A builder of cleanroom air handlers wants a centrifugal plug fan module from us, with an electronically commutated (EC) motor and its drive built in.
It bolts over an opening between the suction and pressure chambers, ahead of the HEPA filters. The customer provides guards, isolator and cables.

1. Duty: at least 6,000 m³/h against 1,000 Pa, running day and night. Bearings must last 40,000 hours.
2. Control: flow adjustable from 30% to full by a 0-10 V or RS-485 signal, with steady running at any setting.
3. Supply: three phases, 380 to 480 V, 50/60 Hz.
4. Mounting: fan axis horizontal, on four M10 bolts at the corners of a 450 mm square. The bay is 505 mm square. Overall depth at most 510 mm.
5. Mass: at most 35 kg, because two fitters lift it into place.
6. Environment: air from -25 to +40 °C, with condensation at times. Electrical parts sealed to IP55.
7. Cleanliness: nothing may rub or shed wear dust in the air stream.
8. Wiring: done on site from the rear through three M20 x 1.5 entries, with mains and signal wires kept apart. Opening the wiring space must not expose the drive's electronics.
9. Volume and cost: 4,000 a year, at a works cost of no more than EUR 700.
10. Our shop: we build fans from sheet metal and make small motors. We have two hand welders, so seams should be few. A new tool must pay for itself within two years.

**Design reasoning**

**What the duty asks of the wheel**

6,000 m³/h is 1.67 m³/s. A backward-curved wheel without a scroll gives roughly half of ½ρu² at its useful flows. For 1,000 Pa it therefore needs u = √(2 × 2,000 / 1.2) = 58 m/s at the blade tips. At 1,500 rpm that is a wheel of about 740 mm, which the 505 mm bay rules out. At 2,750 rpm it is about 400 mm, and I take that speed.

The blade tips lie at about 380 mm diameter on the back plate and 437 mm at the shroud, 409 mm on average. Both discs run on past them, to 455 and 452 mm, so that the air slows between turning walls before it leaves.

I rate the module at 3,350 W input. Taking off about 310 W of estimated losses leaves 3,040 W / 288 rad/s = 10.6 N m at the wheel. The other loads are about 90 N of estimated thrust toward the inlet, and the weight of everything that hangs behind the wall.

**Fitting the motor into 510 mm**

The wheel's back plate ends 285 mm behind the support plate's front face. A motor standing wholly behind it is the simple layout. This motor is 154 mm long from its nose to its mounting face, and 66 mm of that lies forward of the back plate's rear face. Moving it back would make the module 458 + 66 = 524 mm deep, which is too much.

So the motor turns inside out. A steel cup carrying the magnets spins round a fixed stator, and its nose reaches into the wheel. The wheel bolts to a flange round the cup, so the torque never passes through the shaft. There is no belt and no coupling to wear.

**Magnets that the cost aim allows**

The stator is 150 mm in diameter and 60 mm long. Its surface must deliver 10.6 / (2π × 0.075² × 0.06) = 5 kPa of shear. Ferrite manages that, so I don't pay for neodymium. Ten ferrite segments sit in the cup, 1 mm from a core with twelve wound teeth.

**Holding the wheel without blocking the outlet**

Air leaves round the whole rim, so whatever carries the motor stands in the flow. Four folded sheet legs 100 mm wide would cover 22% of the circle at 288 mm radius. Four 20 mm tubes cover 4.4%. I choose tubes with a 4 mm wall, each with one bend, welded between a foot and a motor carrier.

They carry about 22 kg, or 54 N each. Taken as plain cantilevers they sag 54 × 349³ / (3 × 210,000 × 6,836) = 0.5 mm, at a stress of only 28 MPa. Under weight alone, stiffness is the problem and strength is not. The welds' fatigue from swaying at 1,560 rpm is still to be calculated.

**A seal meant never to touch**

The inlet ring narrows to about 266 mm and reaches 3 mm into the wheel's eye with 2.6 mm of radial gap. That gap, about 2,300 mm², is the main leak between the chambers. The plate has no spare holes, since four of 7 mm and four of 9 mm would open another 408 mm². The sag leaves about 2.1 mm. The ring's screw holes are 8 mm for M6, so the fitter can centre it on the wheel.

**Mass decides the wheel's metal**

The wheel uses about 1.04 litres of sheet: 3 mm back plate and hub disc, 2 mm shroud, 1.2 mm blade skins. In steel of the same gauges it would weigh 5.4 kg more and bring the module to 36 kg. I use aluminium 5083, which welds well. Five hollow aerofoil blades give ten blade ends to weld; seven would give fourteen.

**Bearings that keep their seats when warm**

Two 6204 bearings run in a steel liner cast into the aluminium bushing. In bare aluminium, 60 K of warming would open a 47 mm seat by 47 × 60 × 9×10⁻⁶ = 0.025 mm, more than the rear bearing's 0.02 mm of grip. The rear bearing locates the shaft. The front one slides, loaded by a wave spring.

**Heat out, water out**

The power module lies on the bushing's 6 mm rear wall. A small cooling wheel on the rotor blows through 38 fins on the other side. A collar on the bushing runs between the cup and the cooling wheel's skirt, with 1 mm gaps and 12 mm of overlap, as a labyrinth against water. Four holes in the cup's nose drain it while the module stands on its plate. With the axis horizontal they sit above the cup's lowest point, so how condensate leaves then is to be tested.

At 480 V + 10% the rectified crest is 747 V, so the power module is of the 1,200 V class. The electronics housing has a sunken terminal box with its own floor, a dividing wall and a separate cover. Foam gaskets of 3 mm are squeezed to 2 mm against cast stops.

**Processes for 8,000 pieces in two years**

- The support plate and motor carrier are laser-cut and folded, which needs no die of their own.
- The back plate, shroud and rotor cup are drawn, since their curves can't be folded. The wheel's bore and the magnets' seat are cut after welding.
- The inlet ring widens again behind its throat, so it is spun over a split mandrel.
- Blade skins and feet are stamped in quantity.
- Bushing, housing and cover are die-cast, with draft on their walls. The cooling wheel and winding insulators are injection moulded.
- Shaft, hub and liner are turned, and the bearing seats ground.

Bearings, magnets, power module, terminal block, glands, wall spacers, circlips and screws are bought.

**Order of assembly**

1. Weld bracket, wheel and rotor in jigs; machine the seats.
2. Press the wound core onto the bushing, then fit the spring and rear bearing.
3. Guide the rotor in between centres, against the magnets' pull, and fit the circlip.
4. Fit the drive, close the housing and equip the terminal box.
5. Screw on the wheel through its eye, balance it with the rotor and match-mark both.
6. Bolt the motor into the bracket, then fit the plate, the ring, the wall spacers and, last, the terminal cover. The wheel can't pass the plate's 340 mm opening.

**Check against the brief**

1. Duty: to be tested. Bearing life: to be tested. For 40,000 h a 6204 may carry about 0.69 kN; the turning parts weigh under 100 N and the thrust is 90 N, so the grease will set the life. How long it lasts at the rear bearing's temperature, near the hot seat of point 6, must be worked out before release.
2. Control: missed in part. The control board is meant to take both signals, but the bracket sways at an estimated 26 Hz, or 1,560 rpm. The drive must pass quickly through 1,300 to 1,800 rpm, about 47 to 65% of flow. A 30 x 4 tube has four times the inertia, but the 2 mm plate also bends at the feet, so the gain is uncertain. With the slim tubes the gap stays. To sway as far above full speed as it now does above 1,300 rpm, the bracket needs (2,750 / 1,300)² = 4.5 times its stiffness. Before release, tubes, plate and motor carrier must all be stiffened to reach that, within the 4.3 kg in hand and at the cost of a little of the outlet, and a sample weighed and its sway measured.
3. Supply: to be tested. The motor needs an estimated 355 V at full speed, which leaves little in hand at 380 V. With the mains 10% low, 342 V, it falls short, so the winding needs fewer turns, and drive and leads a check at the higher current. Radio emission is also to be measured.
4. Mounting: met. The plate is 500 mm square for the 505 mm bay, with holes on 450 mm, and the depth is 458 mm of the 510 mm allowed, from folded edge to status lamp. On a flat wall the folded edges touch first, 13 mm ahead of the plate, so each bolt passes through a 13 mm steel spacer. The spacers are glued to the plate, so that the fitters needn't hold them.
5. Mass: met as drawn, 30.7 kg against 35 kg. The changes of points 2 and 8 aren't in that figure yet and must be added.
6. Temperature and IP55: to be tested. The power module's seat is the hot spot, estimated at 90 to 100 °C in 40 °C air; the chips' temperature above it is to be worked out.
7. Cleanliness: to be tested. The bearings are sealed and nothing is meant to rub, but the wheel's swing as it passes 1,560 rpm must stay within the 2.1 mm left at the inlet ring.
8. Wiring: missed in part. Three M20 entries lead into the terminal box, a wall that ends about 6 mm below the cover parts mains from signals, and the drive board stays closed beneath the floor. The control board, though, sits in the terminal box and is exposed when the cover is off. Before release it must get a clear shield of its own, so that the status lamp still shows, which leaves only the signal terminals free; the room under the cover for it and all three connected cables is to be checked. The model still lacks this shield, and the stiffer tubes, plate and motor carrier of point 2.
9. Cost: not costed; parts and labour must be priced against the EUR 700. Ferrite magnets, folded plate and carrier, and five blades serve it.
10. Shop: not shown. The seams are kept few by the blade count, but eight tube ends and the rotor are welded too, so the hours for 4,000 a year must be compared with what two welders can give. Tool payback is not costed; each tool's price needs setting against two years' savings.

design.py (build123d, millimetres) builds the pieces and their assembly, and ends with product, the parts list, where each made piece names the folder of its shop programs. Its other words: bodies: what moves as one, the first standing still; joins: how the copies of a body hold; joints: a tree, each at 0 in the pose drawn; after: joints that move first; flexible: thin and springy; cables: drawn only; order: each copy with the way it comes from, and how far; show: about six seconds of the product at work; stands: false if it is held, hung or bolted down; mounted: what a wall, door or bench holds; along: threaded on before the wire is fixed; part_of: the larger machine; in_place: wound, tied or threaded where it sits; yearly: how many are made in a year; spec: the ratings, loads, sizes and flows of such a product; harnesses: wires and cables with their ends, holds and runs, cut to length. Part 1 of 2:

FILE: design.py
"""EC centrifugal plug fan module, size 400: 3 x 400 V, 3350 W, 2750 rpm."""
from functools import cache
from math import cos, radians, sin, tan

from build123d import *

# Pieces lie about the fan's axis: z is the depth behind the plate's front face, y points down.

# Support plate and inlet ring
PLATE, PLATE_T, PLATE_EDGE, PLATE_BEND, PLATE_OPENING = 500, 2, 15, 2, 340
MOUNT_PITCH, MOUNT_D, WALL_SPACER_D, EDGE_L = 450, 11, 20, 495.5
RING_T, RING_END, RING_FLATS, RING_SCREW_R, RING_SCREW_ANGLE, RING_HOLE_D, RING_SPARE_D = 1.5, 82.5, 392, 187, 20, 8, 4
RING = [(198.5, -RING_T), (156, -RING_T), (124, 44), (140.5, 90)], [26, 78]  # air side: corners (r, z), their radii
LABEL, LABEL_T, LABEL_AT = (22, 105, 2), 0.2, (-223, 128)
CLEAR = {3: 3.4, 4: 4.5, 5: 5.5, 6: 6.6, 8: 9}  # ISO 273 clearance holes
CLINCH_HOLE = 8.7  # for the M6 clinch nuts
WASHER_T = 1.6
NIPPLE_D, NIPPLE_L, NIPPLE_HOLE = 6, 20, 6.2  # pressure tap in the throat, for a 4 mm hose

# Bracket
FOOT_T, FOOT_MOUNT_D, FOOT_CORNER = 6, 13, 4
FOOT = [(196, 136), (249, 144), (249, 235), (235, 249), (144, 249), (136, 196)]
FOOT_SCREWS = [(197, 152), (152, 197)]
VENT_D = 6  # lets the strut breathe as it is welded
STRUT_D, STRUT_WALL, STRUT_R, STRUT_LEG, STRUT_BEND, STRUT_ANGLE, STRUT_ARM = 20, 4, 288, 341, 40, 120, 54
SKIP_RPM = [1300, 1800]  # the bracket sways at about 26 Hz: the drive ramps through this band and never stays in it
FACE_Z = 373  # the motor's mounting face
CARRIER_T, CARRIER_D, CARRIER_BORE, CARRIER_BEND, TAB_W, TAB_L = 6, 308, 244, 8, 48, 36
MOTOR_SCREW_R = 133

# Impeller
BLADES, BLADE_T, SHROUD_T, SHROUD_D, BACK_T, BACK_D, HUB_DISC_D = 5, 1.2, 2, 452, 3, 455, 242
WHEEL_BORE, SPIGOT_PLAY, SPIGOT_H, CHAMFER = 178, 0.07, 2.5, 0.5  # the wheel's centring fit, H8/h8
BACK_Z, SEAT_Z, WHEEL_SCREW_R, WHEEL_SCREW_ANGLE = 272, 282, 105, 15
SHROUD = [(142, 79.5), (142, 117), (230, 141)], [48]
BACK = [(WHEEL_BORE / 2, SEAT_Z), (125, SEAT_Z), (141, BACK_Z), (208, BACK_Z), (232, 284)], [12, 12, 45]
FOIL, FOIL_FLAT = [(330, -28), (3.6, 150), (60, 32), (185, 42)], 2  # hollow aerofoil from its tail: radius, angle
BLADE_PLANE = Plane((95, -164.5, BACK_Z), z_dir=(0.065, -0.21, -1), x_dir=(1, 0, 0.065)).location * Rot(0, 0, -65)
TONGUES, TONGUE_W, SLOT = (58, 277, 333), 7, (10, 3)  # along the aerofoil; they locate the shroud
DRAIN_AT, DRAIN_D = (125, -160), 3
BEADS, BEAD_LEG, CRATER_R = [(2, 130), (202, 346)], 4, 5.5  # root welds, along the aerofoil

# Rotor
CUP_R, CUP_T, MAGNET_SEAT_R, NOSE_Z, CUP_END = 86, 4.5, 82, 224, 338
HUB_D, HUB_BOSS, HUB_END, HUB_STEPS = 44, 43.7, 252, [(39, 3), (35, 4), (27, 5)]  # radius, height above the cup
WEEP_R, WEEP_D, WEEP_GAP, HUB_SEAT_R = 33, 4.5, 0.8, 29  # condensate leaves under the hub's rim
CUP = [(HUB_D / 2, NOSE_Z), (51, NOSE_Z), (CUP_R, 235), (CUP_R, CUP_END)], [14, 14]
FLANGE_D, FLANGE_T, FLANGE_BORE = 234, 7.5, 172.4
FLANGE_END = SEAT_Z + BACK_T + FLANGE_T
SEAL_GAP, COLLAR_R, COLLAR_T, COLLAR_Z = 1, 87, 2.5, 326  # labyrinth: the collar runs between the cup and the cooling wheel's skirt
VANES, VANE_R, VANE_T, POST_R, POST_BORE, POST_FLOOR = 18, 112, 2.4, 101, 9.6, 2.5  # cooling wheel
VANE_Z = COLLAR_Z - SEAL_GAP - VANE_T
POLES, MAGNET_ARC, AIR_GAP, GLUE = 10, 30, 1, 0.05
SHAFT_D, SHAFT_HEAD, SHAFT_Z, SHAFT_END, SHAFT_WAIST, VENT_FLAT = 20, 25, 228, 365, 19.4, 12.25
HUB_GRIP, SEAT_GRIP, FRONT_GRIP, REAR_GRIP, CORE_GRIP = 0.04, 0.01, -0.02, 0.02, 0.06  # interference
BEARING_D, BEARING_W, FRONT_BEARING, REAR_BEARING = 47, 14, 256, 347  # ISO 15 size 6204
LINER_D, LINER_BORE, LINER_END, SPACER_D, SPACER_BORE = 52, 41, FACE_Z - 0.5, 26, 20.2  # a 6204's abutments: 41.4 at most, 25.6 at least
ANCHORS, ANCHOR_D, ANCHOR_W = (290, 332), 50, 4  # grooves that the casting fills
LEAD_IN, LEAD_IN_L = 0.5, 1.5  # at each seat's mouth
GROOVE_D, GROOVE_W, GROOVE_Z = 19, 1.3, REAR_BEARING + BEARING_W  # DIN 471 for a shaft of 20
BORE_GROOVE_D, BORE_GROOVE_W = 49.5, 1.85  # DIN 472 for a bore of 47
SPRING_ROOM, SPRING_FREE, SPRING_T = 2.5, 3.3, 0.5
SPRING_SEAT = FRONT_BEARING + BEARING_W + SPRING_ROOM

# Stator
SLOTS, CORE_R, CORE_Z, CORE_L, YOKE_R, TOOTH_W, SHOE_T, SLOT_MOUTH = 12, 75, 262, 60, 40, 13, 4, 4
INSULATOR_T, COIL_FROM, COIL_TO, COIL_HEAD = 2, 42, 67, 11
RPM, PHASE_AMPS = 2750, 7.9
CORE_SEAT_Z = 280  # the core grips behind the front bearing, so as not to pinch it
CORE_END = CORE_Z + CORE_L
COIL_END = CORE_END + INSULATOR_T + COIL_HEAD
PROTECTOR_AT, PROTECTOR_D, PROTECTOR_H = (0, 59), 9, 4.5
TUBE_D, TUBE_NOSE_D, TUBE_Z, TUBE_WAIST_Z, BUSHING_R, BUSHING_T = 60, 59.6, 254, 310, 144, 6
FINS, FIN_T, FIN_Z, FIN_STEP_R, RIB_Z = 48, 4.2, 325, 116, 344
RIBS, SHORT_RIBS, SHORT_RIB_R = (30, 135, 150, 165, 180, 195, 210, 270, 330), (157.5, 172.5, 187.5), 60  # close under the power module
STOCK, DRAFT, ROOT = 0.5, 1.5, 1  # die castings: machining stock, degrees, inside radius

# Electronics
HOUSING_R, HOUSING_FLAT, HOUSING_H, WALL, GLAND_WALL = 105, 85, 60, 3, 4.5
RIM_R, RIM_FLAT, RIM_T, HOUSING_SCREW_R = 120, 113, 4, 112
GASKET_T, GASKET_GAP, STOP_D = 3, 2, {4: 7.5, 5: 9.5}
BOX_Y, BOX_FLOOR, BOX_RIM, DIVIDER_X, COVER_H = 4, 29, 5, 20.5, 7  # terminal box, sunk into the housing
LID_SCREWS, LID_BOSS_R = [(side * x, y) for side in (-1, 1) for x, y in ((95, 13), (58.5, 76))], 7
GLAND_PITCH, GLAND_Z = 38, 44  # M20 x 1.5 entries to EN 62444
BOARD_R, BOARD_EDGE, BOARD_T, STANDOFF, WIRE_HOLE = 98, 76, 1.6, 12, 2
BOARD_SCREWS = [(-77, 44.5), (44.5, -77), (-12, 71), (63, 63), (39, 0), (-54, -70.5)]  # the first two earth the filter
CONTROL_BOARD, CONTROL_AT, CONTROL_SCREWS = (79, 35), (-40.5, 29.5), [(-75, 42), (-28, 42), (-75, 17.5), (-28, 17.5)]
MODULE, MODULE_AT, MODULE_PITCH, MODULE_CLAMP, DRIVER_HOLE = (48, 56.7, 11), (-64, 10), 53, (62.8, 10, 1), 8  # EasyPIM 2B
MODULE_POSTS, MODULE_VENT, MODULE_VENT_D = (42.5, 51), (MODULE_AT[0], MODULE_AT[1] + 11.2), 6
MODULE_PINS = {-16: (24, 20.8, 17.6, 14.4, 11.2, 8, 4.8, 1.6, -1.6, -4.8, -8, -20.8, -24), -6.4: (24, -4.8, -20.8, -24), -3.2: (-14.4,), 0: (-14.4,),
               3.2: (24,), 6.4: (-4.8, -8, -17.6), 9.6: (-17.6,), 12.8: (24,), 16: (24, 20.8, 11.2, 8, 4.8, -4.8, -8, -11.2, -20.8, -24)}  # x: each y
MODULE_SCREWS = [(MODULE_AT[0] + side * MODULE_PITCH / 2, MODULE_AT[1]) for side in (-1, 1)]
TERMINAL, TERMINAL_AT, POLE_PITCH, TERMINAL_FOOT, ENTRY_H = (34, 18, 16), (42, 42), 12, 4, 7
POLE_XS = [TERMINAL_AT[0] + k * POLE_PITCH for k in (-1, 0, 1)]
TERMINAL_SCREWS = [(x + POLE_PITCH / 2, TERMINAL_AT[1]) for x in POLE_XS[:2]]
FEEDS, FEED_D = [(x, 17) for x in (*POLE_XS, 11)], 6  # three phases and the control lead pass the box's floor
LEAD_HOLE, LEAD_HOLE_D, LEAD_BORES = (-20, 56), 14, [(-1, 3.6), (-1, 0), (-1, -3.6), (3.5, 0)]  # U, V, W, protector
EARTH_AT, EARTH_H, BOSS_H = (72, 40), 13, 8
LAMP_AT, PIPE_D, PIPE_L, CABLE_D, LUG_T = (-73, 29), 4, 6, 8, 0.8
HOUSING_Z = FACE_Z + GASKET_GAP
COVER_Z = HOUSING_Z + HOUSING_H + GASKET_GAP
BOARD_Z = FACE_Z + STANDOFF
BOX_Z = HOUSING_Z + BOX_FLOOR

UP, DOWN = (Align.CENTER, Align.CENTER, Align.MIN), (Align.CENTER, Align.CENTER, Align.MAX)


def turns(count, start=0):
    return [start + 360 * k / count for k in range(count)]


def circle_of(radius, count, start=0):
    return [(p.position.X, p.position.Y) for p in PolarLocations(radius, count, start)]


def grid_of(x, y):
    return [(i * x / 2, j * y / 2) for i in (-1, 1) for j in (-1, 1)]


RING_SCREWS = circle_of(RING_SCREW_R, 6, RING_SCREW_ANGLE)
RING_SPARES = circle_of(RING_SCREW_R, 6, RING_SCREW_ANGLE + 30)
STRUT_SCREWS = [p for x, y in FOOT_SCREWS for p in grid_of(2 * x, 2 * y)]
WHEEL_SCREWS = circle_of(WHEEL_SCREW_R, 6, WHEEL_SCREW_ANGLE)
MOTOR_SCREWS = circle_of(MOTOR_SCREW_R, 4, 45)
HOUSING_SCREWS = circle_of(HOUSING_SCREW_R, 6)
WEEPS = circle_of(WEEP_R, 4)
POSTS = circle_of(POST_R, 3, 50)
THROUGH_BOSSES = [(MOTOR_SCREWS, 8, 16), (HOUSING_SCREWS, 5, 11)]  # places, thread, height
BLIND_BOSSES = [(BOARD_SCREWS, 3, 13), (MODULE_SCREWS, 4, 16)]
BOX_BOSSES = [(CONTROL_SCREWS + TERMINAL_SCREWS, 3, BOSS_H, 7), ([EARTH_AT], 4, EARTH_H, 10)]  # places, thread, height, depth
GLAND_SEATS = [Pos(x, HOUSING_FLAT, 0) * Rot(DRAFT, 0, 0) * Pos(0, 0, GLAND_Z) * Rot(-90, 0, 0) for x in (GLAND_PITCH, 0, -GLAND_PITCH)]
TAB_ANGLE = 180 - STRUT_ANGLE
TAB_REACH = (STRUT_R - STRUT_BEND) * sin(radians(TAB_ANGLE)) - STRUT_ARM - CARRIER_BEND - CARRIER_T
TAB_DROP = FACE_Z - CARRIER_BEND - (PLATE_T + FOOT_T + STRUT_LEG)
TAB_R = (TAB_REACH - TAB_DROP * cos(radians(TAB_ANGLE))) / sin(radians(TAB_ANGLE))  # the tab meets the strut's end squarely


def level(z):
    return Plane.XY.offset(z)


def holes(places, d):
    with Locations(*places):
        Circle(d / 2, mode=Mode.SUBTRACT)


def drilled(places, d):
    with BuildSketch() as sketch:
        with Locations(*places):
            Circle(d / 2)
    extrude(sketch.sketch, PLATE, both=True, mode=Mode.SUBTRACT)


def tapped(places, z, d, depth):
    """Blind threads, down from z."""
    with Locations(*[(x, y, z) for x, y in places]):
        Cylinder(d / 2, depth, align=DOWN, mode=Mode.SUBTRACT)


def turned(corners):
    with BuildPart() as part:
        with BuildSketch(Plane.XZ):
            Polygon(*corners, align=None)
        revolve()
    return part.part


def meridian(profile):
    with BuildLine() as line:
        FilletPolyline(*profile[0], radius=profile[1])
    return line.wire()


def dished(profile, t, side=Side.LEFT):
    """A round piece of sheet; the profile is one of its faces."""
    with BuildPart() as part:
        with BuildSketch(Plane.XZ):
            with BuildLine():
                add(meridian(profile))
                offset(amount=t, side=side)
            make_face()
        revolve()
    return part.part


def flat_ring(outside, bore, t, screws=(), d=0):
    with BuildPart() as part:
        with BuildSketch():
            Circle(outside / 2)
            Circle(bore / 2, mode=Mode.SUBTRACT)
            if screws:
                holes(screws, d)
        extrude(amount=t)
    return part.part


def plate_face():
    flat = PLATE - 2 * (PLATE_BEND + PLATE_T)
    with BuildSketch() as face:
        Rectangle(flat, flat)
        Circle(PLATE_OPENING / 2, mode=Mode.SUBTRACT)
        holes(grid_of(MOUNT_PITCH, MOUNT_PITCH), MOUNT_D)
        holes(STRUT_SCREWS, CLEAR[6])
        holes(RING_SCREWS, CLINCH_HOLE)
    return face.sketch


def make_support_plate():
    outer = PLATE_BEND + PLATE_T
    half = PLATE / 2 - outer
    with BuildPart() as edge:
        with BuildSketch(Plane.XZ):
            with BuildLine():
                bend = JernArc((half, PLATE_T), (1, 0), outer, -90)
                Line(bend @ 1, (PLATE / 2, PLATE_T - PLATE_EDGE))
                offset(amount=PLATE_T, side=Side.RIGHT)
            make_face()
        extrude(amount=half, both=True)
        with Locations(((PLATE - PLATE_T) / 2, 0, -PLATE_BEND)):  # closes the corners in front of the reliefs
            Box(PLATE_T, EDGE_L, PLATE_EDGE - outer, align=DOWN)
    with BuildPart() as part:
        extrude(plate_face(), PLATE_T)
        with PolarLocations(0, 4):
            add(edge.part)
    return part.part


def tap_seat():
    """On the air side of the ring's narrowest place; z points away from the axis."""
    throat = meridian(RING).edges().filter_by(GeomType.CIRCLE).sort_by(SortBy.RADIUS)[-1]
    return Pos(throat.radius - throat.arc_center.X, 0, throat.arc_center.Y) * Rot(0, -90, 0)


def make_inlet_ring():
    seat = tap_seat()
    with BuildPart() as part:
        add(dished(RING, RING_T, Side.RIGHT))
        with BuildSketch():
            RegularPolygon(RING_FLATS / 2, 12, major_radius=False, rotation=RING_SCREW_ANGLE)
        extrude(amount=RING_END, both=True, mode=Mode.INTERSECT)
        drilled(RING_SCREWS, RING_HOLE_D)  # wide, to centre the ring in the wheel
        drilled(RING_SPARES, RING_SPARE_D)
        with Locations(seat):
            Cylinder(NIPPLE_HOLE / 2, 4 * RING_T, mode=Mode.SUBTRACT)
    return part.part


def make_label():
    with BuildPart() as part:
        with BuildSketch():
            RectangleRounded(*LABEL)
        extrude(amount=LABEL_T)
    return part.part


def make_foot():
    with BuildPart() as part:
        with BuildSketch() as outline:
            Polygon(*FOOT, align=None)
            fillet(outline.vertices(), FOOT_CORNER)
            holes([(MOUNT_PITCH / 2, MOUNT_PITCH / 2)], FOOT_MOUNT_D)
            holes(circle_of(STRUT_R, 1, 45), VENT_D)
            holes(FOOT_SCREWS, 6)
        extrude(amount=FOOT_T)
    return part.part


def make_strut():
    with BuildPart() as part:
        with BuildLine(Plane.XZ):
            leg = Line((0, 0), (0, STRUT_LEG))
            bend = CenterArc((-STRUT_BEND, STRUT_LEG), STRUT_BEND, 0, STRUT_ANGLE)
            PolarLine(bend @ 1, STRUT_ARM, 90 + STRUT_ANGLE)
        with BuildSketch():
            Circle(STRUT_D / 2)
            Circle(STRUT_D / 2 - STRUT_WALL, mode=Mode.SUBTRACT)
        sweep()
    return part.part


def carrier_face(reach):
    with BuildSketch() as face:
        Circle(CARRIER_D / 2)
        Rectangle(2 * reach, TAB_W)
        Rectangle(TAB_W, 2 * reach)
        fillet(face.vertices().sort_by_distance((0, 0))[:8], CARRIER_T)
        Circle(CARRIER_BORE / 2, mode=Mode.SUBTRACT)
        holes(circle_of(MOTOR_SCREW_R, 4), CLEAR[8])
    return face.sketch


def make_motor_carrier():
    with BuildPart() as tab:
        with BuildSketch(Plane.XZ):
            with BuildLine():
                bend = JernArc((TAB_R, CARRIER_T), (1, 0), CARRIER_BEND + CARRIER_T, -TAB_ANGLE)
                PolarLine(bend @ 1, TAB_L, -TAB_ANGLE)
                offset(amount=CARRIER_T, side=Side.RIGHT)
            make_face()
        extrude(amount=TAB_W / 2, both=True)
    with BuildPart() as part:
        extrude(carrier_face(TAB_R), CARRIER_T)
        with PolarLocations(0, 4):
            add(tab.part)
    return part.part


@cache
def aerofoil():
    """The middle line of the blade's skin."""
    at, way = Vector(0, 0), Vector(1, 0)
    with BuildLine() as line:
        for radius, angle in FOIL:
            arc = JernArc(at, way, radius, angle)
            way = arc % 1
            at = Line(arc @ 1, arc @ 1 + way * FOIL_FLAT) @ 1
    return line.wire()


@cache
def passage(front, back):
    """The room between shroud and back plate, less a gap at each."""
    lines = [meridian(SHROUD).offset_2d(abs(front), side=Side.LEFT if front > 0 else Side.RIGHT, closed=False),
             meridian(BACK).offset_2d(back, side=Side.RIGHT, closed=False)]
    with BuildPart() as part:
        with BuildSketch(Plane.XZ):
            with BuildLine():
                add(lines)
                for ends in zip(*(sorted((line @ 0, line @ 1), key=lambda p: p.X) for line in lines)):
                    Line(*ends)
            make_face()
        revolve()
    return part.part


@cache
def tongue_places():
    """Where each tongue passes the shroud: x, y and the heading of the skin."""
    places = []
    for length in TONGUES:
        on = [BLADE_PLANE * Pos(aerofoil().position_at(length + step, PositionMode.LENGTH)) for step in (0, 1)]
        a, b = (min((p for p, _ in passage(-SHROUD_T / 2, 1).find_intersection_points(Axis(place))), key=lambda p: p.Z) for place in on)
        places.append((a.X, a.Y, Vector(b.X - a.X, b.Y - a.Y).get_signed_angle(Vector(1, 0))))
    return places


def skin_line(inner):
    """The inner skin is the aerofoil's first arc; the outer one has the nose."""
    edges = aerofoil().order_edges()
    return Wire(edges[:1] if inner else edges[1:])


@cache
def blade_skin(inner):
    with BuildPart() as room:
        with Locations(*[(x, y) for x, y, _ in tongue_places()]):
            Cylinder(TONGUE_W / 2, BACK_Z, align=UP)
        add(passage(-SHROUD_T - 0.5, 1), mode=Mode.INTERSECT)
        add(passage(0.55, 0.3))  # root gaps for the square-cut edges
    skin = Pos(0, 0, -50) * Shell.extrude(skin_line(inner), (0, 0, 300))
    return Shell((skin & BLADE_PLANE.inverse() * room.part).faces())


def make_blade(inner=False):
    with BuildPart() as part:
        for side in (1, -1):
            add(Solid.thicken(blade_skin(inner), side * BLADE_T / 2))
    return part.part


def make_blade_liner():
    return make_blade(inner=True)


def root_point(length, out):
    """On the back plate, out from the skin's middle line."""
    on, way = (f(length, PositionMode.LENGTH) for f in (aerofoil().position_at, aerofoil().tangent_at))
    line = Axis(BLADE_PLANE * Pos(on + way.rotate(Axis.Z, -90) * out))
    return max((p for p, _ in passage(1, GLUE).find_intersection_points(line)), key=lambda p: p.Z)


def make_weld_bead():
    span, skin, tail = Plane(BLADE_PLANE).z_dir, BLADE_T / 2 + GLUE, root_point(0, -BLADE_T / 2)
    runs = []
    for start, end in BEADS:
        sections = []
        for length in range(start, end + 1, 4):
            root, toe = root_point(length, skin), root_point(length, skin + BEAD_LEG)
            top = root + span * BEAD_LEG
            crown = Edge.make_three_point_arc(toe, root + (toe + top - 2 * root) * 0.62, top)
            sections.append(Wire([Edge.make_line(root, toe), crown, Edge.make_line(top, root)]))
        runs.append(Solid.make_loft(sections))
    with BuildPart() as part:
        with Locations(tail):
            Sphere(CRATER_R)
        add(passage(1, 0.3), mode=Mode.INTERSECT)
        with Locations(BLADE_PLANE * Pos(CRATER_R - 0.3, BLADE_T + 0.1)):
            Box(2 * CRATER_R, 4, PLATE, mode=Mode.SUBTRACT)
        add(runs)
    return part.part


def shroud_piercings():
    with BuildSketch() as one:
        for x, y, heading in tongue_places():
            with Locations((x, y)):
                SlotOverall(*SLOT, rotation=heading)
        with Locations(DRAIN_AT):
            Circle(DRAIN_D / 2)
    with BuildSketch() as pattern:
        with PolarLocations(0, BLADES):
            add(one.sketch)
    return pattern.sketch


def make_shroud():
    with BuildPart() as part:
        add(dished(SHROUD, SHROUD_T, Side.RIGHT))
        Cylinder(SHROUD_D / 2, PLATE, align=UP, mode=Mode.INTERSECT)
        extrude(shroud_piercings(), BACK_Z, mode=Mode.SUBTRACT)
    return part.part


def wheel_bore():
    r, back = WHEEL_BORE / 2, SEAT_Z + BACK_T
    return [(r, BACK_Z), (r, back - CHAMFER), (r + 2 * CHAMFER, back + CHAMFER)]


def make_back_plate():
    with BuildPart() as part:
        add(dished(BACK, BACK_T))
        Cylinder(BACK_D / 2, PLATE, align=UP, mode=Mode.INTERSECT)
        add(turned([(0, BACK_Z), *wheel_bore(), (0, FLANGE_END)]), mode=Mode.SUBTRACT)
        drilled(WHEEL_SCREWS, CLEAR[6])
    return part.part


def make_hub_disc():
    return flat_ring(HUB_DISC_D, WHEEL_BORE + 1, BACK_T, WHEEL_SCREWS, CLEAR[6])


def make_rotor_cup():
    with BuildPart() as part:
        add(dished(CUP, CUP_T))
        with Locations((0, 0, CORE_Z)):
            Cylinder(MAGNET_SEAT_R, CUP_END - CORE_Z, align=UP, mode=Mode.SUBTRACT)
        drilled(WEEPS, WEEP_D)
    return part.part


def wheel_seat():
    """The spigot and the face, from the spigot's tip outward."""
    r = (WHEEL_BORE - SPIGOT_PLAY) / 2
    return [(r - CHAMFER, -SPIGOT_H), (r, CHAMFER - SPIGOT_H), (r, 0), (FLANGE_D / 2, 0)]


def make_rotor_flange():
    with BuildPart() as part:
        add(turned([(FLANGE_BORE / 2, -SPIGOT_H), *wheel_seat(), (FLANGE_D / 2, FLANGE_T), (FLANGE_BORE / 2, FLANGE_T)]))
        drilled(WHEEL_SCREWS, 6)
        drilled(POSTS, 4)
    return part.part


def make_cooling_wheel():
    bore, skirt, back = CUP_R + 0.3, COLLAR_R + COLLAR_T + SEAL_GAP, VANE_Z + VANE_T
    with BuildPart() as part:
        with BuildSketch(Plane.XZ) as section:
            Polygon((bore, VANE_Z), (POST_R, VANE_Z), (POST_R - 0.05, back), (skirt + 2.2, back), (skirt + 2, CUP_END),
                    (skirt + 0.3, CUP_END), (skirt, back), (bore + 0.05, back), align=None)
            fillet(section.vertices().sort_by_distance((skirt + 1, back))[:2], 0.6)
        revolve()
        with BuildSketch(level(VANE_Z)), PolarLocations((skirt + 1 + VANE_R) / 2, VANES):
            Rectangle(VANE_R - skirt - 1, VANE_T)
        extrude(amount=CUP_END - VANE_Z, taper=1)
        with Locations(*[(x, y, back) for x, y in POSTS]):
            Cone(POST_BORE / 2 + 2, POST_BORE / 2 + 2.6, back - FLANGE_END, align=DOWN)
            Cone(POST_BORE / 2, POST_BORE / 2 + 0.55, back - FLANGE_END - POST_FLOOR, align=DOWN, mode=Mode.SUBTRACT)
        drilled(POSTS, CLEAR[4])
    return part.part


def hub_face():
    """Concentric steps, from the middle outward."""
    return [p for r, h in HUB_STEPS[::-1] for p in ((r - 1, NOSE_Z - h), (r, NOSE_Z - h + 1))]


def make_rotor_hub():
    face, eave = hub_face(), NOSE_Z - WEEP_GAP
    with BuildPart() as part:
        add(turned([(0, face[0][1]), *face, (face[-1][0], eave), (HUB_SEAT_R, eave), (HUB_SEAT_R, NOSE_Z), (HUB_BOSS / 2, NOSE_Z),
                    (HUB_BOSS / 2, HUB_END), (SHAFT_HEAD / 2, HUB_END), (SHAFT_HEAD / 2, SHAFT_Z), (0, SHAFT_Z)]))
        chamfer(part.edges().filter_by(GeomType.CIRCLE).group_by(Axis.Z)[-1], CHAMFER)
    return part.part


def shaft_outline(stock=0):
    """From the rear end to the head; stock is left on the seats for grinding."""
    seat, head, waist = (SHAFT_D + SEAT_GRIP) / 2 + stock, (SHAFT_HEAD + HUB_GRIP) / 2 + stock, SHAFT_WAIST / 2
    front = FRONT_BEARING + BEARING_W
    return [(SHAFT_D / 2 - 1, SHAFT_END), (seat, SHAFT_END - 1 - stock), (seat, REAR_BEARING), (waist, REAR_BEARING - 2),
            (waist, front + 2), (seat, front), (seat, FRONT_BEARING), (head, FRONT_BEARING),
            (head, SHAFT_Z + 1 + stock), (SHAFT_HEAD / 2 - 1, SHAFT_Z)]


def make_shaft():
    with BuildPart() as part:
        add(turned([(0, SHAFT_END), *shaft_outline(), (0, SHAFT_Z)]))
        with Locations((0, 0, GROOVE_Z)):
            add(flat_ring(SHAFT_HEAD, GROOVE_D, GROOVE_W), mode=Mode.SUBTRACT)
        split(bisect_by=Plane.YZ.offset(VENT_FLAT), keep=Keep.BOTTOM)  # lets the air out of the hub's bore
    return part.part


def make_bearing_spacer():
    return flat_ring(SPACER_D, SPACER_BORE, REAR_BEARING - FRONT_BEARING - BEARING_W)


def make_bearing_liner():
    front, rear = (BEARING_D - FRONT_GRIP) / 2, (BEARING_D - REAR_GRIP) / 2  # the front bearing floats on its spring
    with BuildPart() as part:
        add(turned([(LINER_D / 2, TUBE_Z), (front + LEAD_IN, TUBE_Z), (front, TUBE_Z + LEAD_IN_L), (front, SPRING_SEAT),
                    (LINER_BORE / 2, SPRING_SEAT), (LINER_BORE / 2, REAR_BEARING), (rear, REAR_BEARING), (rear, LINER_END - LEAD_IN_L),
                    (rear + LEAD_IN, LINER_END), (LINER_D / 2, LINER_END)]))
        with Locations((0, 0, GROOVE_Z)):
            Cylinder(BORE_GROOVE_D / 2, BORE_GROOVE_W, align=UP, mode=Mode.SUBTRACT)
        with Locations(*[(0, 0, z) for z in ANCHORS]):
            add(flat_ring(TUBE_D, ANCHOR_D, ANCHOR_W), mode=Mode.SUBTRACT)
    return part.part


def make_stator_core():
    with BuildPart() as part:
        with BuildSketch():
            Circle(CORE_R)
            Circle(CORE_R - SHOE_T, mode=Mode.SUBTRACT)
            with PolarLocations(CORE_R, SLOTS, 180 / SLOTS):
                Rectangle(3 * SHOE_T, SLOT_MOUTH, mode=Mode.SUBTRACT)
            with PolarLocations(CORE_R / 2, SLOTS):
                Rectangle(CORE_R - SHOE_T, TOOTH_W)
            Circle(YOKE_R)
            Circle(TUBE_D / 2, mode=Mode.SUBTRACT)
        extrude(amount=CORE_L)
    return part.part


def make_end_insulator():
    with BuildPart() as part:
        with BuildSketch():
            with PolarLocations((COIL_TO + 3) / 2, SLOTS):
                Rectangle(COIL_TO + 3, TOOTH_W + 1)
            Circle(COIL_FROM - 1)
            Circle(TUBE_D / 2 + 5, mode=Mode.SUBTRACT)
        extrude(amount=INSULATOR_T)
        with BuildSketch(level(INSULATOR_T)):  # collar and lips keep the coils on the teeth
            Circle(COIL_FROM - 1.5)
            Circle(COIL_FROM - 3.5, mode=Mode.SUBTRACT)
            with PolarLocations(COIL_TO + 1.5, SLOTS):
                Rectangle(2, TOOTH_W)
        extrude(amount=7, taper=DRAFT)
        fillet(part.edges(Select.LAST).group_by(Axis.Z)[0], 0.4)
    return part.part


def make_winding():
    eye = CORE_L + 2 * INSULATOR_T
    with BuildPart() as coil:
        for r in (COIL_FROM, COIL_TO):
            width = 2 * r * tan(radians(180 / SLOTS)) - 1.5
            with BuildSketch(Plane.YZ.offset(r)):
                RectangleRounded(width, eye + 2 * COIL_HEAD, 8)
        loft()
        Box(2 * CORE_R, TOOTH_W + 1, eye, mode=Mode.SUBTRACT)
    with BuildPart() as part:
        with Locations((0, 0, eye / 2 + COIL_HEAD - 3)):  # the links between the coils and the star point
            add(flat_ring(2 * COIL_FROM + 16, 2 * COIL_FROM + 4, 5))
        with PolarLocations(0, SLOTS):
            add(coil.part)
    return part.part


def clipped(radius, flat, corner=0):
    """A circle with a flat at the bottom."""
    with BuildSketch() as face:
        Circle(radius)
        with Locations((0, flat + radius)):
            Rectangle(2 * radius, 2 * radius, mode=Mode.SUBTRACT)
        if corner:
            fillet(face.vertices().group_by(Axis.Y)[-1], corner)
    return face.sketch


def bosses(places, z, thread_d, height):
    r = 0.75 * thread_d + 2
    with Locations(*[(x, y, z) for x, y in places]):
        Cone(r - height * tan(radians(2 * DRAFT)), r, height, align=DOWN)


def fins(start, end, angles):
    """Tall outside the cooling wheel, low behind it and inside the collar."""
    floor = FACE_Z - BUSHING_T
    lean = (floor - FIN_Z) * tan(radians(DRAFT))
    with BuildPart() as fin:
        with BuildSketch(Plane.YZ.offset(start)) as section, Locations((0, floor)):
            Trapezoid(FIN_T, floor - FIN_Z, 90 - DRAFT, rotation=180, align=UP[1:])
            Rectangle(FIN_T + 3 * ROOT, ROOT, align=UP[1:])
            fillet(section.vertices().sort_by_distance((0, floor))[:2], ROOT)
        extrude(amount=end - start)
        with BuildSketch(Plane.XZ):
            step = [(FIN_STEP_R, RIB_Z), (FIN_STEP_R + lean, FIN_Z), (end - lean, FIN_Z)] if end > FIN_STEP_R else [(end, RIB_Z)]
            Polygon((start, FACE_Z), (start + lean, RIB_Z), *step, (end, FACE_Z), align=None)
        extrude(amount=FIN_T, both=True, mode=Mode.INTERSECT)
    return [Rot(0, 0, a) * fin.part for a in angles]


def bushing_casting():
    back, floor = FACE_Z + STOCK, FACE_Z - BUSHING_T
    with BuildPart() as part:
        with Locations((0, 0, floor)):
            Cone(BUSHING_R + STOCK / 2, BUSHING_R + STOCK, back - floor, align=UP)
            Cone(TUBE_D / 2 + STOCK, TUBE_D / 2 + STOCK + 1.2, floor - TUBE_Z, align=DOWN)
        add(turned([(COLLAR_R, COLLAR_Z), (COLLAR_R + COLLAR_T, COLLAR_Z), (COLLAR_R + COLLAR_T + 0.9, floor), (COLLAR_R - 1, floor)]))
        for places, d, height in THROUGH_BOSSES:
            bosses(places, floor, d, height - BUSHING_T)
        fillet(part.edges().filter_by_position(Axis.Z, floor - 0.01, floor + 0.01).sort_by(SortBy.LENGTH)[:-1], ROOT)
        add(fins(COLLAR_R + 1, BUSHING_R - 2, [a for a in turns(FINS) if a % 60 and a % 90 != 45]))  # none over the screws
        add(fins(TUBE_D / 2 - 1, COLLAR_R + 0.5, RIBS) + fins(SHORT_RIB_R, COLLAR_R + 0.5, SHORT_RIBS))
        for places, d, height in BLIND_BOSSES:
            bosses(places, floor, d, height - BUSHING_T)
        for places, d, height in THROUGH_BOSSES:
            with Locations(*[(x, y, back) for x, y in places]):
                Cone(0.38 * d - 0.5, 0.38 * d, height + STOCK, align=DOWN, mode=Mode.SUBTRACT)
        drilled([(0, 0)], LINER_D)
        with Locations(*[(0, 0, z) for z in ANCHORS]):
            add(flat_ring(LINER_D + 1, ANCHOR_D, ANCHOR_W))
        with Locations((*LEAD_HOLE, back)):
            Cone(LEAD_HOLE_D / 2 + 0.3, LEAD_HOLE_D / 2, back - floor, align=DOWN, mode=Mode.SUBTRACT)
    return part.part


def core_seat():
    """From the tube's nose to the shoulder; a taper leads the core onto its grip."""
    nose, seat = TUBE_NOSE_D / 2, (TUBE_D + CORE_GRIP) / 2
    return [(nose - LEAD_IN, TUBE_Z), (nose, TUBE_Z + LEAD_IN_L), (nose, CORE_SEAT_Z - LEAD_IN_L), (seat, CORE_SEAT_Z), (seat, CORE_END)]


def make_stator_bushing():
    with BuildPart() as part:
        add(bushing_casting())
        Cylinder(BUSHING_R, FACE_Z, align=UP, mode=Mode.INTERSECT)
        add(turned([*core_seat(), (YOKE_R, CORE_END), (YOKE_R, TUBE_Z)]), mode=Mode.SUBTRACT)
        for places, d, _ in THROUGH_BOSSES:
            drilled(places, d)
        for places, d, height in BLIND_BOSSES:
            tapped(places, FACE_Z, d, height - 5)
    return part.part


def cored(places, z, d, t):
    """Tapered clearance holes through a cast flange."""
    with Locations(*[(x, y, z) for x, y in places]):
        Cone(d / 2, d / 2 + 0.2, t, align=UP, mode=Mode.SUBTRACT)


def gasket_stops(places, thread_d):
    """Pads under a flange: the screws clamp metal, and the gasket keeps its squeeze."""
    with Locations(*places):
        Cone(STOP_D[thread_d] / 2 - 0.15, STOP_D[thread_d] / 2, GASKET_GAP, align=DOWN)
        Cone(CLEAR[thread_d] / 2 + 0.15, CLEAR[thread_d] / 2, GASKET_GAP, align=DOWN, mode=Mode.SUBTRACT)


def roots(part, z):
    """The edges where walls and bosses rise from the face at z."""
    face = part.faces().filter_by(Axis.Z).filter_by_position(Axis.Z, z - 0.01, z + 0.01)[0]
    return face.inner_wires().edges()


def box_outline(inset):
    """The terminal box takes the housing's lower segment, so its cover fits one way only."""
    lean = HOUSING_H * tan(radians(DRAFT)) + inset
    with BuildSketch() as face:
        add(clipped(HOUSING_R - lean, HOUSING_FLAT - lean, 15))
        split(bisect_by=Plane.XZ.offset(-BOX_Y - inset), keep=Keep.BOTTOM)
        fillet(face.vertices().group_by(Axis.Y)[0], LID_BOSS_R)
    return face.sketch


def box_mouth(divider=0):
    with BuildSketch() as face:
        add(box_outline(BOX_RIM))
        holes(LID_SCREWS, 2 * LID_BOSS_R)
        if divider:
            with Locations((DIVIDER_X, 0)):
                Rectangle(divider, PLATE, mode=Mode.SUBTRACT)
        offset(amount=-3)
        offset(amount=3)
    return face.sketch


def housing_room():
    """Full height for the tall parts, low under the terminal box."""
    with BuildPart() as part:
        extrude(clipped(HOUSING_R - WALL, HOUSING_FLAT - GLAND_WALL, 12), HOUSING_H - WALL, taper=DRAFT)
        with BuildSketch(Plane.YZ) as step:
            y, z = BOX_Y + BOX_RIM - WALL, BOX_FLOOR - WALL
            Polygon((y, HOUSING_H), (y + (HOUSING_H - z) * tan(radians(DRAFT)), z), (RIM_R, z), (RIM_R, HOUSING_H), align=None)
            fillet(step.vertices().sort_by(Axis.X)[1], WALL + ROOT)
        extrude(amount=RIM_R, both=True, mode=Mode.SUBTRACT)
        fillet(part.edges().group_by(Axis.Z)[-1], 1.5)
        with Locations(*[(x, y, z - 1) for x, y in LID_SCREWS]):  # cores out the screws' corners
            Cone(3.8, 3.1, 19, align=UP)
    return part.part


def housing_casting():
    with BuildPart() as box:
        extrude(level(HOUSING_H) * box_mouth(2.5), BOX_FLOOR - HOUSING_H, taper=DRAFT)
        for places, d, height, _ in BOX_BOSSES:
            with Locations(*[(x, y, BOX_FLOOR) for x, y in places]):
                Cone(1.2 * d + height * tan(radians(2 * DRAFT)), 1.2 * d, height, align=UP, mode=Mode.SUBTRACT)
        fillet(box.edges().group_by(Axis.Z)[0], ROOT)
    with BuildPart() as part:
        extrude(clipped(HOUSING_R, HOUSING_FLAT, 15), HOUSING_H, taper=DRAFT)
        fillet(part.edges().group_by(Axis.Z)[-1], ROOT)
        extrude(clipped(RIM_R, RIM_FLAT), RIM_T, taper=DRAFT)
        fillet(roots(part, RIM_T), ROOT)
        add([housing_room(), box.part], mode=Mode.SUBTRACT)
        with Locations(*[(x, y, HOUSING_H) for x, y in LID_SCREWS]):
            Cone(1.25, 1.6, 8.5, align=DOWN, mode=Mode.SUBTRACT)
        cored(FEEDS, BOX_FLOOR - WALL, FEED_D, WALL)
        cored(HOUSING_SCREWS, 0, CLEAR[5], RIM_T)
        gasket_stops(HOUSING_SCREWS, 5)
    return part.part


def make_electronics_housing():
    with BuildPart() as part:
        add(housing_casting())
        tapped(LID_SCREWS, HOUSING_H, 4, 9)
        for places, d, height, depth in BOX_BOSSES:
            tapped(places, BOX_FLOOR + height, d, depth)
        with Locations(*GLAND_SEATS):
            Cylinder(10, 3 * BOX_RIM, mode=Mode.SUBTRACT)
    return part.part


def cover_dome(inset):
    with BuildPart() as part:
        extrude(box_outline(2 * LID_BOSS_R + inset), COVER_H - inset, taper=3 * DRAFT)
        fillet(part.edges().group_by(Axis.Z)[-1], WALL - 0.7 * inset)
    return part.part


def cover_casting():
    with BuildPart() as part:
        extrude(box_outline(0), WALL, taper=DRAFT)
        add(cover_dome(0))
        fillet(roots(part, WALL), ROOT)
        add(cover_dome(WALL), mode=Mode.SUBTRACT)
        cored(LID_SCREWS, 0, CLEAR[4], WALL)
        gasket_stops(LID_SCREWS, 4)
    return part.part


def make_terminal_cover():
    with BuildPart() as part:
        add(cover_casting())
        drilled([LAMP_AT], PIPE_D)
    return part.part


def make_housing_gasket():
    with BuildPart() as part:
        with BuildSketch():
            add(clipped(RIM_R, RIM_FLAT))
            add(clipped(HOUSING_R - WALL, HOUSING_FLAT, 12), mode=Mode.SUBTRACT)
            holes(HOUSING_SCREWS, STOP_D[5] + 0.4)
        extrude(amount=GASKET_T)
    return part.part


def make_cover_gasket():
    with BuildPart() as part:
        with BuildSketch():
            add(box_outline(0))
            add(box_mouth(), mode=Mode.SUBTRACT)
            holes(LID_SCREWS, STOP_D[4] + 0.4)
        extrude(amount=GASKET_T)
    return part.part


def make_dust_cap():
    r = BEARING_D / 2 + 0.3
    return turned([(0, 0), (r - 2.5, 0), (r - 2.3, -6), (r - 0.8, -6), (r, -4), (r, 0), (r + 4.5, 0), (r + 4.5, 2), (0, 2)])


def make_drive_board():
    with BuildPart() as part:
        with BuildSketch():
            add(clipped(BOARD_R, BOARD_EDGE))
            holes(BOARD_SCREWS, 3.2)
            holes(MODULE_SCREWS, DRIVER_HOLE)
            holes([MODULE_VENT], MODULE_VENT_D)
            holes([LEAD_HOLE], LEAD_HOLE_D + 4)
            holes(FEEDS[:3], WIRE_HOLE)
            with Locations(MODULE_AT):
                holes(grid_of(*MODULE_POSTS), 2.3)
        extrude(amount=BOARD_T)
    return part.part


def make_control_board():
    with BuildPart() as part:
        with BuildSketch():
            with Locations(CONTROL_AT):
                Rectangle(*CONTROL_BOARD)
            holes(CONTROL_SCREWS, 3.2)
        extrude(amount=BOARD_T)
    return part.part


# Bought parts
def make_power_module():
    with BuildPart() as part:
        with Locations(MODULE_AT):
            Box(*MODULE, align=UP)
        drilled(MODULE_SCREWS, 9.5)
        with Locations(MODULE_AT):
            Box(*MODULE_CLAMP, align=UP)
            with Locations(*grid_of(*MODULE_POSTS)):
                Cylinder(2.25, STANDOFF, align=UP)
            with Locations(*[(x, y) for x, ys in MODULE_PINS.items() for y in ys]):
                Box(0.64, 0.64, STANDOFF, align=UP)
        drilled(MODULE_SCREWS, CLEAR[4])
    return part.part


def make_mains_terminal():
    with BuildPart() as part:
        Box(*TERMINAL, align=UP)
        with Locations((0, 0, TERMINAL[2])):
            with GridLocations(POLE_PITCH, 0, 2, 1):
                CounterBoreHole(CLEAR[3] / 2, 3, TERMINAL[2] - TERMINAL_FOOT)
            with GridLocations(POLE_PITCH, 0, 3, 1):
                Hole(2.2, 4)
        for side in (-1, 1):
            with Locations(Pos(0, side * TERMINAL[1] / 2, ENTRY_H) * Rot(-90 * side, 0, 0)), GridLocations(POLE_PITCH, 0, 3, 1):
                Hole(2.2, 1)
    return part.part


def make_pressure_nipple():
    r = NIPPLE_D / 2
    return turned([(0.75, -0.9), (3.5, -0.9), (4.5, -0.4), (4.5, -0.08), (r, -0.08), (r, 8), (2, 8), (2, NIPPLE_L - 4),
                   (2.5, NIPPLE_L - 4), (1.8, NIPPLE_L), (0.75, NIPPLE_L)])


def make_nipple_nut():
    with BuildPart() as part:
        with BuildSketch():
            RegularPolygon(5, 6, major_radius=False, rotation=30)
            Circle(NIPPLE_D / 2, mode=Mode.SUBTRACT)
        extrude(amount=3.2)
    return part.part


def make_winding_protector():
    return Cylinder(PROTECTOR_D / 2, PROTECTOR_H, align=UP)


def make_magnet():
    with BuildPart() as part:
        with BuildSketch(Plane.XZ), Locations((CORE_R + AIR_GAP, 0)):
            Rectangle(MAGNET_SEAT_R - GLUE - CORE_R - AIR_GAP, CORE_L, align=Align.MIN)
        revolve(revolution_arc=MAGNET_ARC)
    return part.part


def ball_track(r, play=0):
    a, b = BEARING_W / 2 - 1 - play, BEARING_W / 2 + 1 + play
    return [(r, 0), (r, a), (r + 0.6, a), (r + 0.6, b), (r, b), (r, BEARING_W)]


def make_bearing_inner():
    return turned([(SHAFT_D / 2, 0), *ball_track(14), (SHAFT_D / 2, BEARING_W)])


def make_bearing_outer():
    return turned([(BEARING_D / 2, 0), *ball_track(14.05, 0.05), (BEARING_D / 2, BEARING_W)])


def make_wave_spring():
    with BuildPart() as part:
        with BuildSketch(Plane.XZ):
            with BuildLine():  # at its free height
                wave = [(12 * k, (SPRING_FREE - SPRING_T) * (k % 2) - (SPRING_FREE - SPRING_ROOM) / 2) for k in range(-2, 3)]
                for a, b in zip(wave, wave[1:]):
                    Spline(a, b, tangents=[(1, 0), (1, 0)])
                offset(amount=SPRING_T, side=Side.LEFT)
            make_face()
        extrude(amount=BEARING_D, both=True)
        with Locations((0, 0, -1)):
            add(flat_ring(BEARING_D - 0.4, 39, 2 * SPRING_ROOM), mode=Mode.INTERSECT)
    return part.part


def make_circlip(outside, bore, t, gap):
    with BuildPart() as part:
        add(flat_ring(outside, bore, t))
        with Locations((bore / 2, 0)):
            Box(outside / 2, gap, 3 * t, mode=Mode.SUBTRACT)
    return part.part


def make_cap_screw(d, length):
    head, key = {3: (5.5, 2.5), 4: (7, 3), 5: (8.5, 4), 6: (10, 5), 8: (13, 6)}[d]
    with BuildPart() as part:
        Cylinder(head / 2, d, align=UP)
        chamfer(part.edges().sort_by(Axis.Z)[-1], d / 10)
        Cylinder(d / 2, length, align=DOWN)
        with BuildSketch(level(d)):
            RegularPolygon(key / 2, 6, major_radius=False)
        extrude(amount=-0.55 * d, mode=Mode.SUBTRACT)
    return part.part


def make_lobe_screw():
    with BuildPart() as part:
        Cylinder(5, 4.4, align=UP)
        fillet(part.edges().sort_by(Axis.Z)[-1], 0.8)
        Cylinder(3, 12, align=DOWN)
        with BuildSketch(level(4.4)):
            Circle(2.8)
            holes(circle_of(3.1, 6), 2.2)
        extrude(amount=-2.2, mode=Mode.SUBTRACT)
    return part.part


def make_standoff():
    with BuildPart() as part:
        with BuildSketch():
            RegularPolygon(2.75, 6, major_radius=False)
        extrude(amount=STANDOFF)
        Cylinder(1.5, 6, align=DOWN)
        tapped([(0, 0)], STANDOFF, 3, 7)
    return part.part


def make_clinch_nut():
    return turned([(3, -0.9), (CLINCH_HOLE / 2, -0.9), (CLINCH_HOLE / 2, 0), (5.5, 0), (5.5, 4), (3, 4)])


def make_grommet(hole, wall, bores, d):
    r, tip = 0.55 * hole, -wall - 2
    with BuildPart() as part:
        add(turned([(0, 1.5), (r + 1.7, 1.5), (r + 1.7, 0), (r, 0), (r, -wall), (r + 0.5, -wall), (r - 1, tip), (0, tip)]))
        drilled(bores, d)  # each lead seals in a bore of its own
    return part.part


def make_light_pipe():
    r = PIPE_D / 2 - GLUE
    return turned([(0, -PIPE_L), (r, -PIPE_L), (r, 0), (r + 1, 0), (r + 0.5, 1), (0, 1)])


def make_cable_gland(cable=0):
    with BuildPart() as part:
        add(turned([(7, -9), (10, -9), (10, 9), (11.5, 9), (11.5, 22), (8, 27), (6, 27), (6, 25), (cable / 2, 25), (cable / 2, 15), (7, 15)]))
        for z, height in ((0, 5), (10, 10)):
            with BuildSketch(level(z)):
                RegularPolygon(12, 6, major_radius=False)
                Circle(9, mode=Mode.SUBTRACT)
            extrude(amount=height)
    return part.part


AXIS = Pos(0, 0, PLATE / 2) * Rot(-90, 0, 0)
FLIP = Rot(180, 0, 0)


def at(z=0, xy=(0, 0), turn=0):
    return AXIS * Rot(0, 0, turn) * Pos(*xy, z)


def point(z, xy=(0, 0)):
    return list(at(z, xy).position)

if __name__ == "__main__":
    foot, strut, blade, magnet, insulator = make_foot(), make_strut(), make_blade(), make_magnet(), make_end_insulator()
    liner, bead, washer = make_blade_liner(), make_weld_bead(), flat_ring(12, 6.4, WASHER_T)
    assembly = Compound(children=[
        at() * make_support_plate(),  # Support plate-1
        at() * make_inlet_ring(),  # Inlet ring-1
        at() * tap_seat() * make_pressure_nipple(),  # Pressure nipple-1
        at() * tap_seat() * Pos(0, 0, RING_T + 0.15) * make_nipple_nut(),  # Nipple nut-1
        at(-LABEL_T, LABEL_AT) * make_label(),  # Label-1
        *[at(PLATE_T - PLATE_EDGE, p) * flat_ring(WALL_SPACER_D, MOUNT_D, PLATE_EDGE - PLATE_T) for p in grid_of(MOUNT_PITCH, MOUNT_PITCH)],  # Wall spacer
        *[at(PLATE_T, p) * make_clinch_nut() for p in RING_SCREWS],  # Clinch nut
        *[at(-RING_T - WASHER_T, p) * flat_ring(18, 6.4, WASHER_T) for p in RING_SCREWS],  # Ring washer
        *[at(-RING_T - WASHER_T, p) * FLIP * make_lobe_screw() for p in RING_SCREWS],  # Ring screw
        *[at(PLATE_T, turn=a) * foot for a in turns(4)],  # Foot
        *[at(PLATE_T + FOOT_T, (STRUT_R, 0), a) * strut for a in turns(4, 45)],  # Strut
        at(FACE_Z, turn=45) * make_motor_carrier(),  # Motor carrier-1
        *[at(-WASHER_T, p) * washer for p in STRUT_SCREWS],  # Strut washer
        *[at(-WASHER_T, p) * FLIP * make_lobe_screw() for p in STRUT_SCREWS],  # Strut screw
        at() * make_back_plate(),  # Back plate-1
        at(SEAT_Z - BACK_T) * make_hub_disc(),  # Hub disc-1
        *[at(turn=a) * BLADE_PLANE * blade for a in turns(BLADES)],  # Blade
        *[at(turn=a) * BLADE_PLANE * liner for a in turns(BLADES)],  # Blade liner
        *[at(turn=a) * bead for a in turns(BLADES)],  # Weld bead
        at() * make_shroud(),  # Shroud-1
        *[at(SEAT_Z - BACK_T - WASHER_T, p) * washer for p in WHEEL_SCREWS],  # Impeller washer
        *[at(SEAT_Z - BACK_T - WASHER_T, p) * FLIP * make_cap_screw(6, 16) for p in WHEEL_SCREWS],  # Impeller screw
        at() * make_rotor_cup(),  # Rotor cup-1
        at() * make_rotor_hub(),  # Rotor hub-1
        at(SEAT_Z + BACK_T) * make_rotor_flange(),  # Rotor flange-1
        at() * make_cooling_wheel(),  # Cooling wheel-1
        *[at(FLANGE_END + POST_FLOOR, p) * flat_ring(9, 4.3, 0.8) for p in POSTS],  # Post washer
        *[at(FLANGE_END + POST_FLOOR + 0.8, p) * make_cap_screw(4, 10) for p in POSTS],  # Post screw
        at() * make_shaft(),  # Shaft-1
        at(FRONT_BEARING + BEARING_W) * make_bearing_spacer(),  # Bearing spacer-1
        *[at(CORE_Z, turn=a) * magnet for a in turns(POLES)],  # Magnet
        *[at(z) * make_bearing_inner() for z in (FRONT_BEARING, REAR_BEARING)],  # Bearing inner
        *[at(z) * make_bearing_outer() for z in (FRONT_BEARING, REAR_BEARING)],  # Bearing outer
        at(SPRING_SEAT - SPRING_ROOM) * make_wave_spring(),  # Wave spring-1
        at(GROOVE_Z) * make_circlip(24.2, GROOVE_D, 1.2, 3),  # Circlip-1
        at(GROOVE_Z) * make_circlip(BORE_GROOVE_D, 40.7, 1.75, 12),  # Bore circlip-1
        at(FACE_Z) * make_dust_cap(),  # Dust cap-1
        at() * make_stator_bushing(),  # Stator bushing-1
        at() * make_bearing_liner(),  # Bearing liner-1
        at(CORE_Z) * make_stator_core(),  # Stator core-1
        at(CORE_Z) * FLIP * insulator,  # End insulator-1
        at(CORE_END) * insulator,  # End insulator-2
        at(CORE_Z + CORE_L / 2) * make_winding(),  # Winding-1
        at(COIL_END, PROTECTOR_AT) * make_winding_protector(),  # Winding protector-1
        *[at(FACE_Z + CARRIER_T, p) * make_cap_screw(8, 20) for p in MOTOR_SCREWS],  # Motor screw
        at(FACE_Z, LEAD_HOLE) * make_grommet(LEAD_HOLE_D, BUSHING_T, LEAD_BORES, 1.9),  # Grommet-1
        at(FACE_Z) * make_power_module(),  # Power module-1
        *[at(FACE_Z + MODULE_CLAMP[2], p) * make_cap_screw(4, 10) for p in MODULE_SCREWS],  # Module screw
        *[at(FACE_Z, p) * make_standoff() for p in BOARD_SCREWS],  # Standoff
        at(BOARD_Z) * make_drive_board(),  # Drive board-1
        *[at(BOARD_Z + BOARD_T, p) * make_cap_screw(3, 6) for p in BOARD_SCREWS],  # Board screw
        at(FACE_Z - (GASKET_T - GASKET_GAP) / 2) * make_housing_gasket(),  # Housing gasket-1
        at(HOUSING_Z) * make_electronics_housing(),  # Electronics housing-1
        *[at(HOUSING_Z + RIM_T, p) * make_cap_screw(5, 16) for p in HOUSING_SCREWS],  # Housing screw
        *[at(BOX_Z, p) * make_grommet(FEED_D, WALL, [(0, 0)], 2.7) for p in FEEDS],  # Box grommet
        at(BOX_Z + BOSS_H, TERMINAL_AT) * make_mains_terminal(),  # Mains terminal-1
        *[at(BOX_Z + BOSS_H + TERMINAL_FOOT, p) * make_cap_screw(3, 10) for p in TERMINAL_SCREWS],  # Terminal screw
        at(BOX_Z + BOSS_H) * make_control_board(),  # Control board-1
        *[at(BOX_Z + BOSS_H + BOARD_T, p) * make_cap_screw(3, 6) for p in CONTROL_SCREWS],  # Control screw
        at(BOX_Z + EARTH_H + LUG_T, EARTH_AT) * flat_ring(9, 4.3, 0.5),  # Earth washer-1
        at(BOX_Z + EARTH_H + LUG_T + 0.5, EARTH_AT) * make_cap_screw(4, 10),  # Earth screw-1
        at(HOUSING_Z) * GLAND_SEATS[0] * make_cable_gland(CABLE_D),  # Mains gland-1
        *[at(HOUSING_Z) * seat * make_cable_gland() for seat in GLAND_SEATS[1:]],  # Control gland
        at(COVER_Z - (GASKET_T + GASKET_GAP) / 2) * make_cover_gasket(),  # Cover gasket-1
        at(COVER_Z) * make_terminal_cover(),  # Terminal cover-1
        at(COVER_Z + COVER_H, LAMP_AT) * make_light_pipe(),  # Light pipe-1
        *[at(COVER_Z + WALL, p) * make_cap_screw(4, 12) for p in LID_SCREWS],  # Cover screw
    ])


def copies(name, count):
    return [f"{name}-{k + 1}" for k in range(count)]


def put(name, count, way, travel=40):
    return {"put": copies(name, count) if count else [name], "from": way, "travel": travel}


def in_gland(out):
    return list((at(HOUSING_Z) * GLAND_SEATS[0] * Pos(0, 0, out)).position)


def terminal_entry(side, x):
    """The installer's side is 1, the drive's -1."""
    return {"on": "Mains terminal-1", "by": "ferrule", "out": [0, 0, -side], "row": [1, 0, 0], "pitch": POLE_PITCH,
            "at": point(BOX_Z + BOSS_H + ENTRY_H, (x, TERMINAL_AT[1] + side * TERMINAL[1] / 2))}


def lead_bore(k):
    return {"by": "Grommet-1", "at": point(FACE_Z - BUSHING_T / 2, [a + b for a, b in zip(LEAD_HOLE, LEAD_BORES[k])]), "along": REAR}


def feed_bore(k):
    return {"by": f"Box grommet-{k + 1}", "at": point(BOX_Z - WALL / 2, FEEDS[k]), "along": REAR}


def thread(male, d, pitch, start, end):
    return {"male": male, "d": d, "pitch": pitch, "from": [0, 0, start], "to": [0, 0, end]}


FRONT, REAR, BELOW = [0, -1, 0], [0, 1, 0], [0, sin(radians(DRAFT)), -cos(radians(DRAFT))]
SPANS = [list(Plane(at(turn=a) * BLADE_PLANE).z_dir) for a in turns(BLADES)]
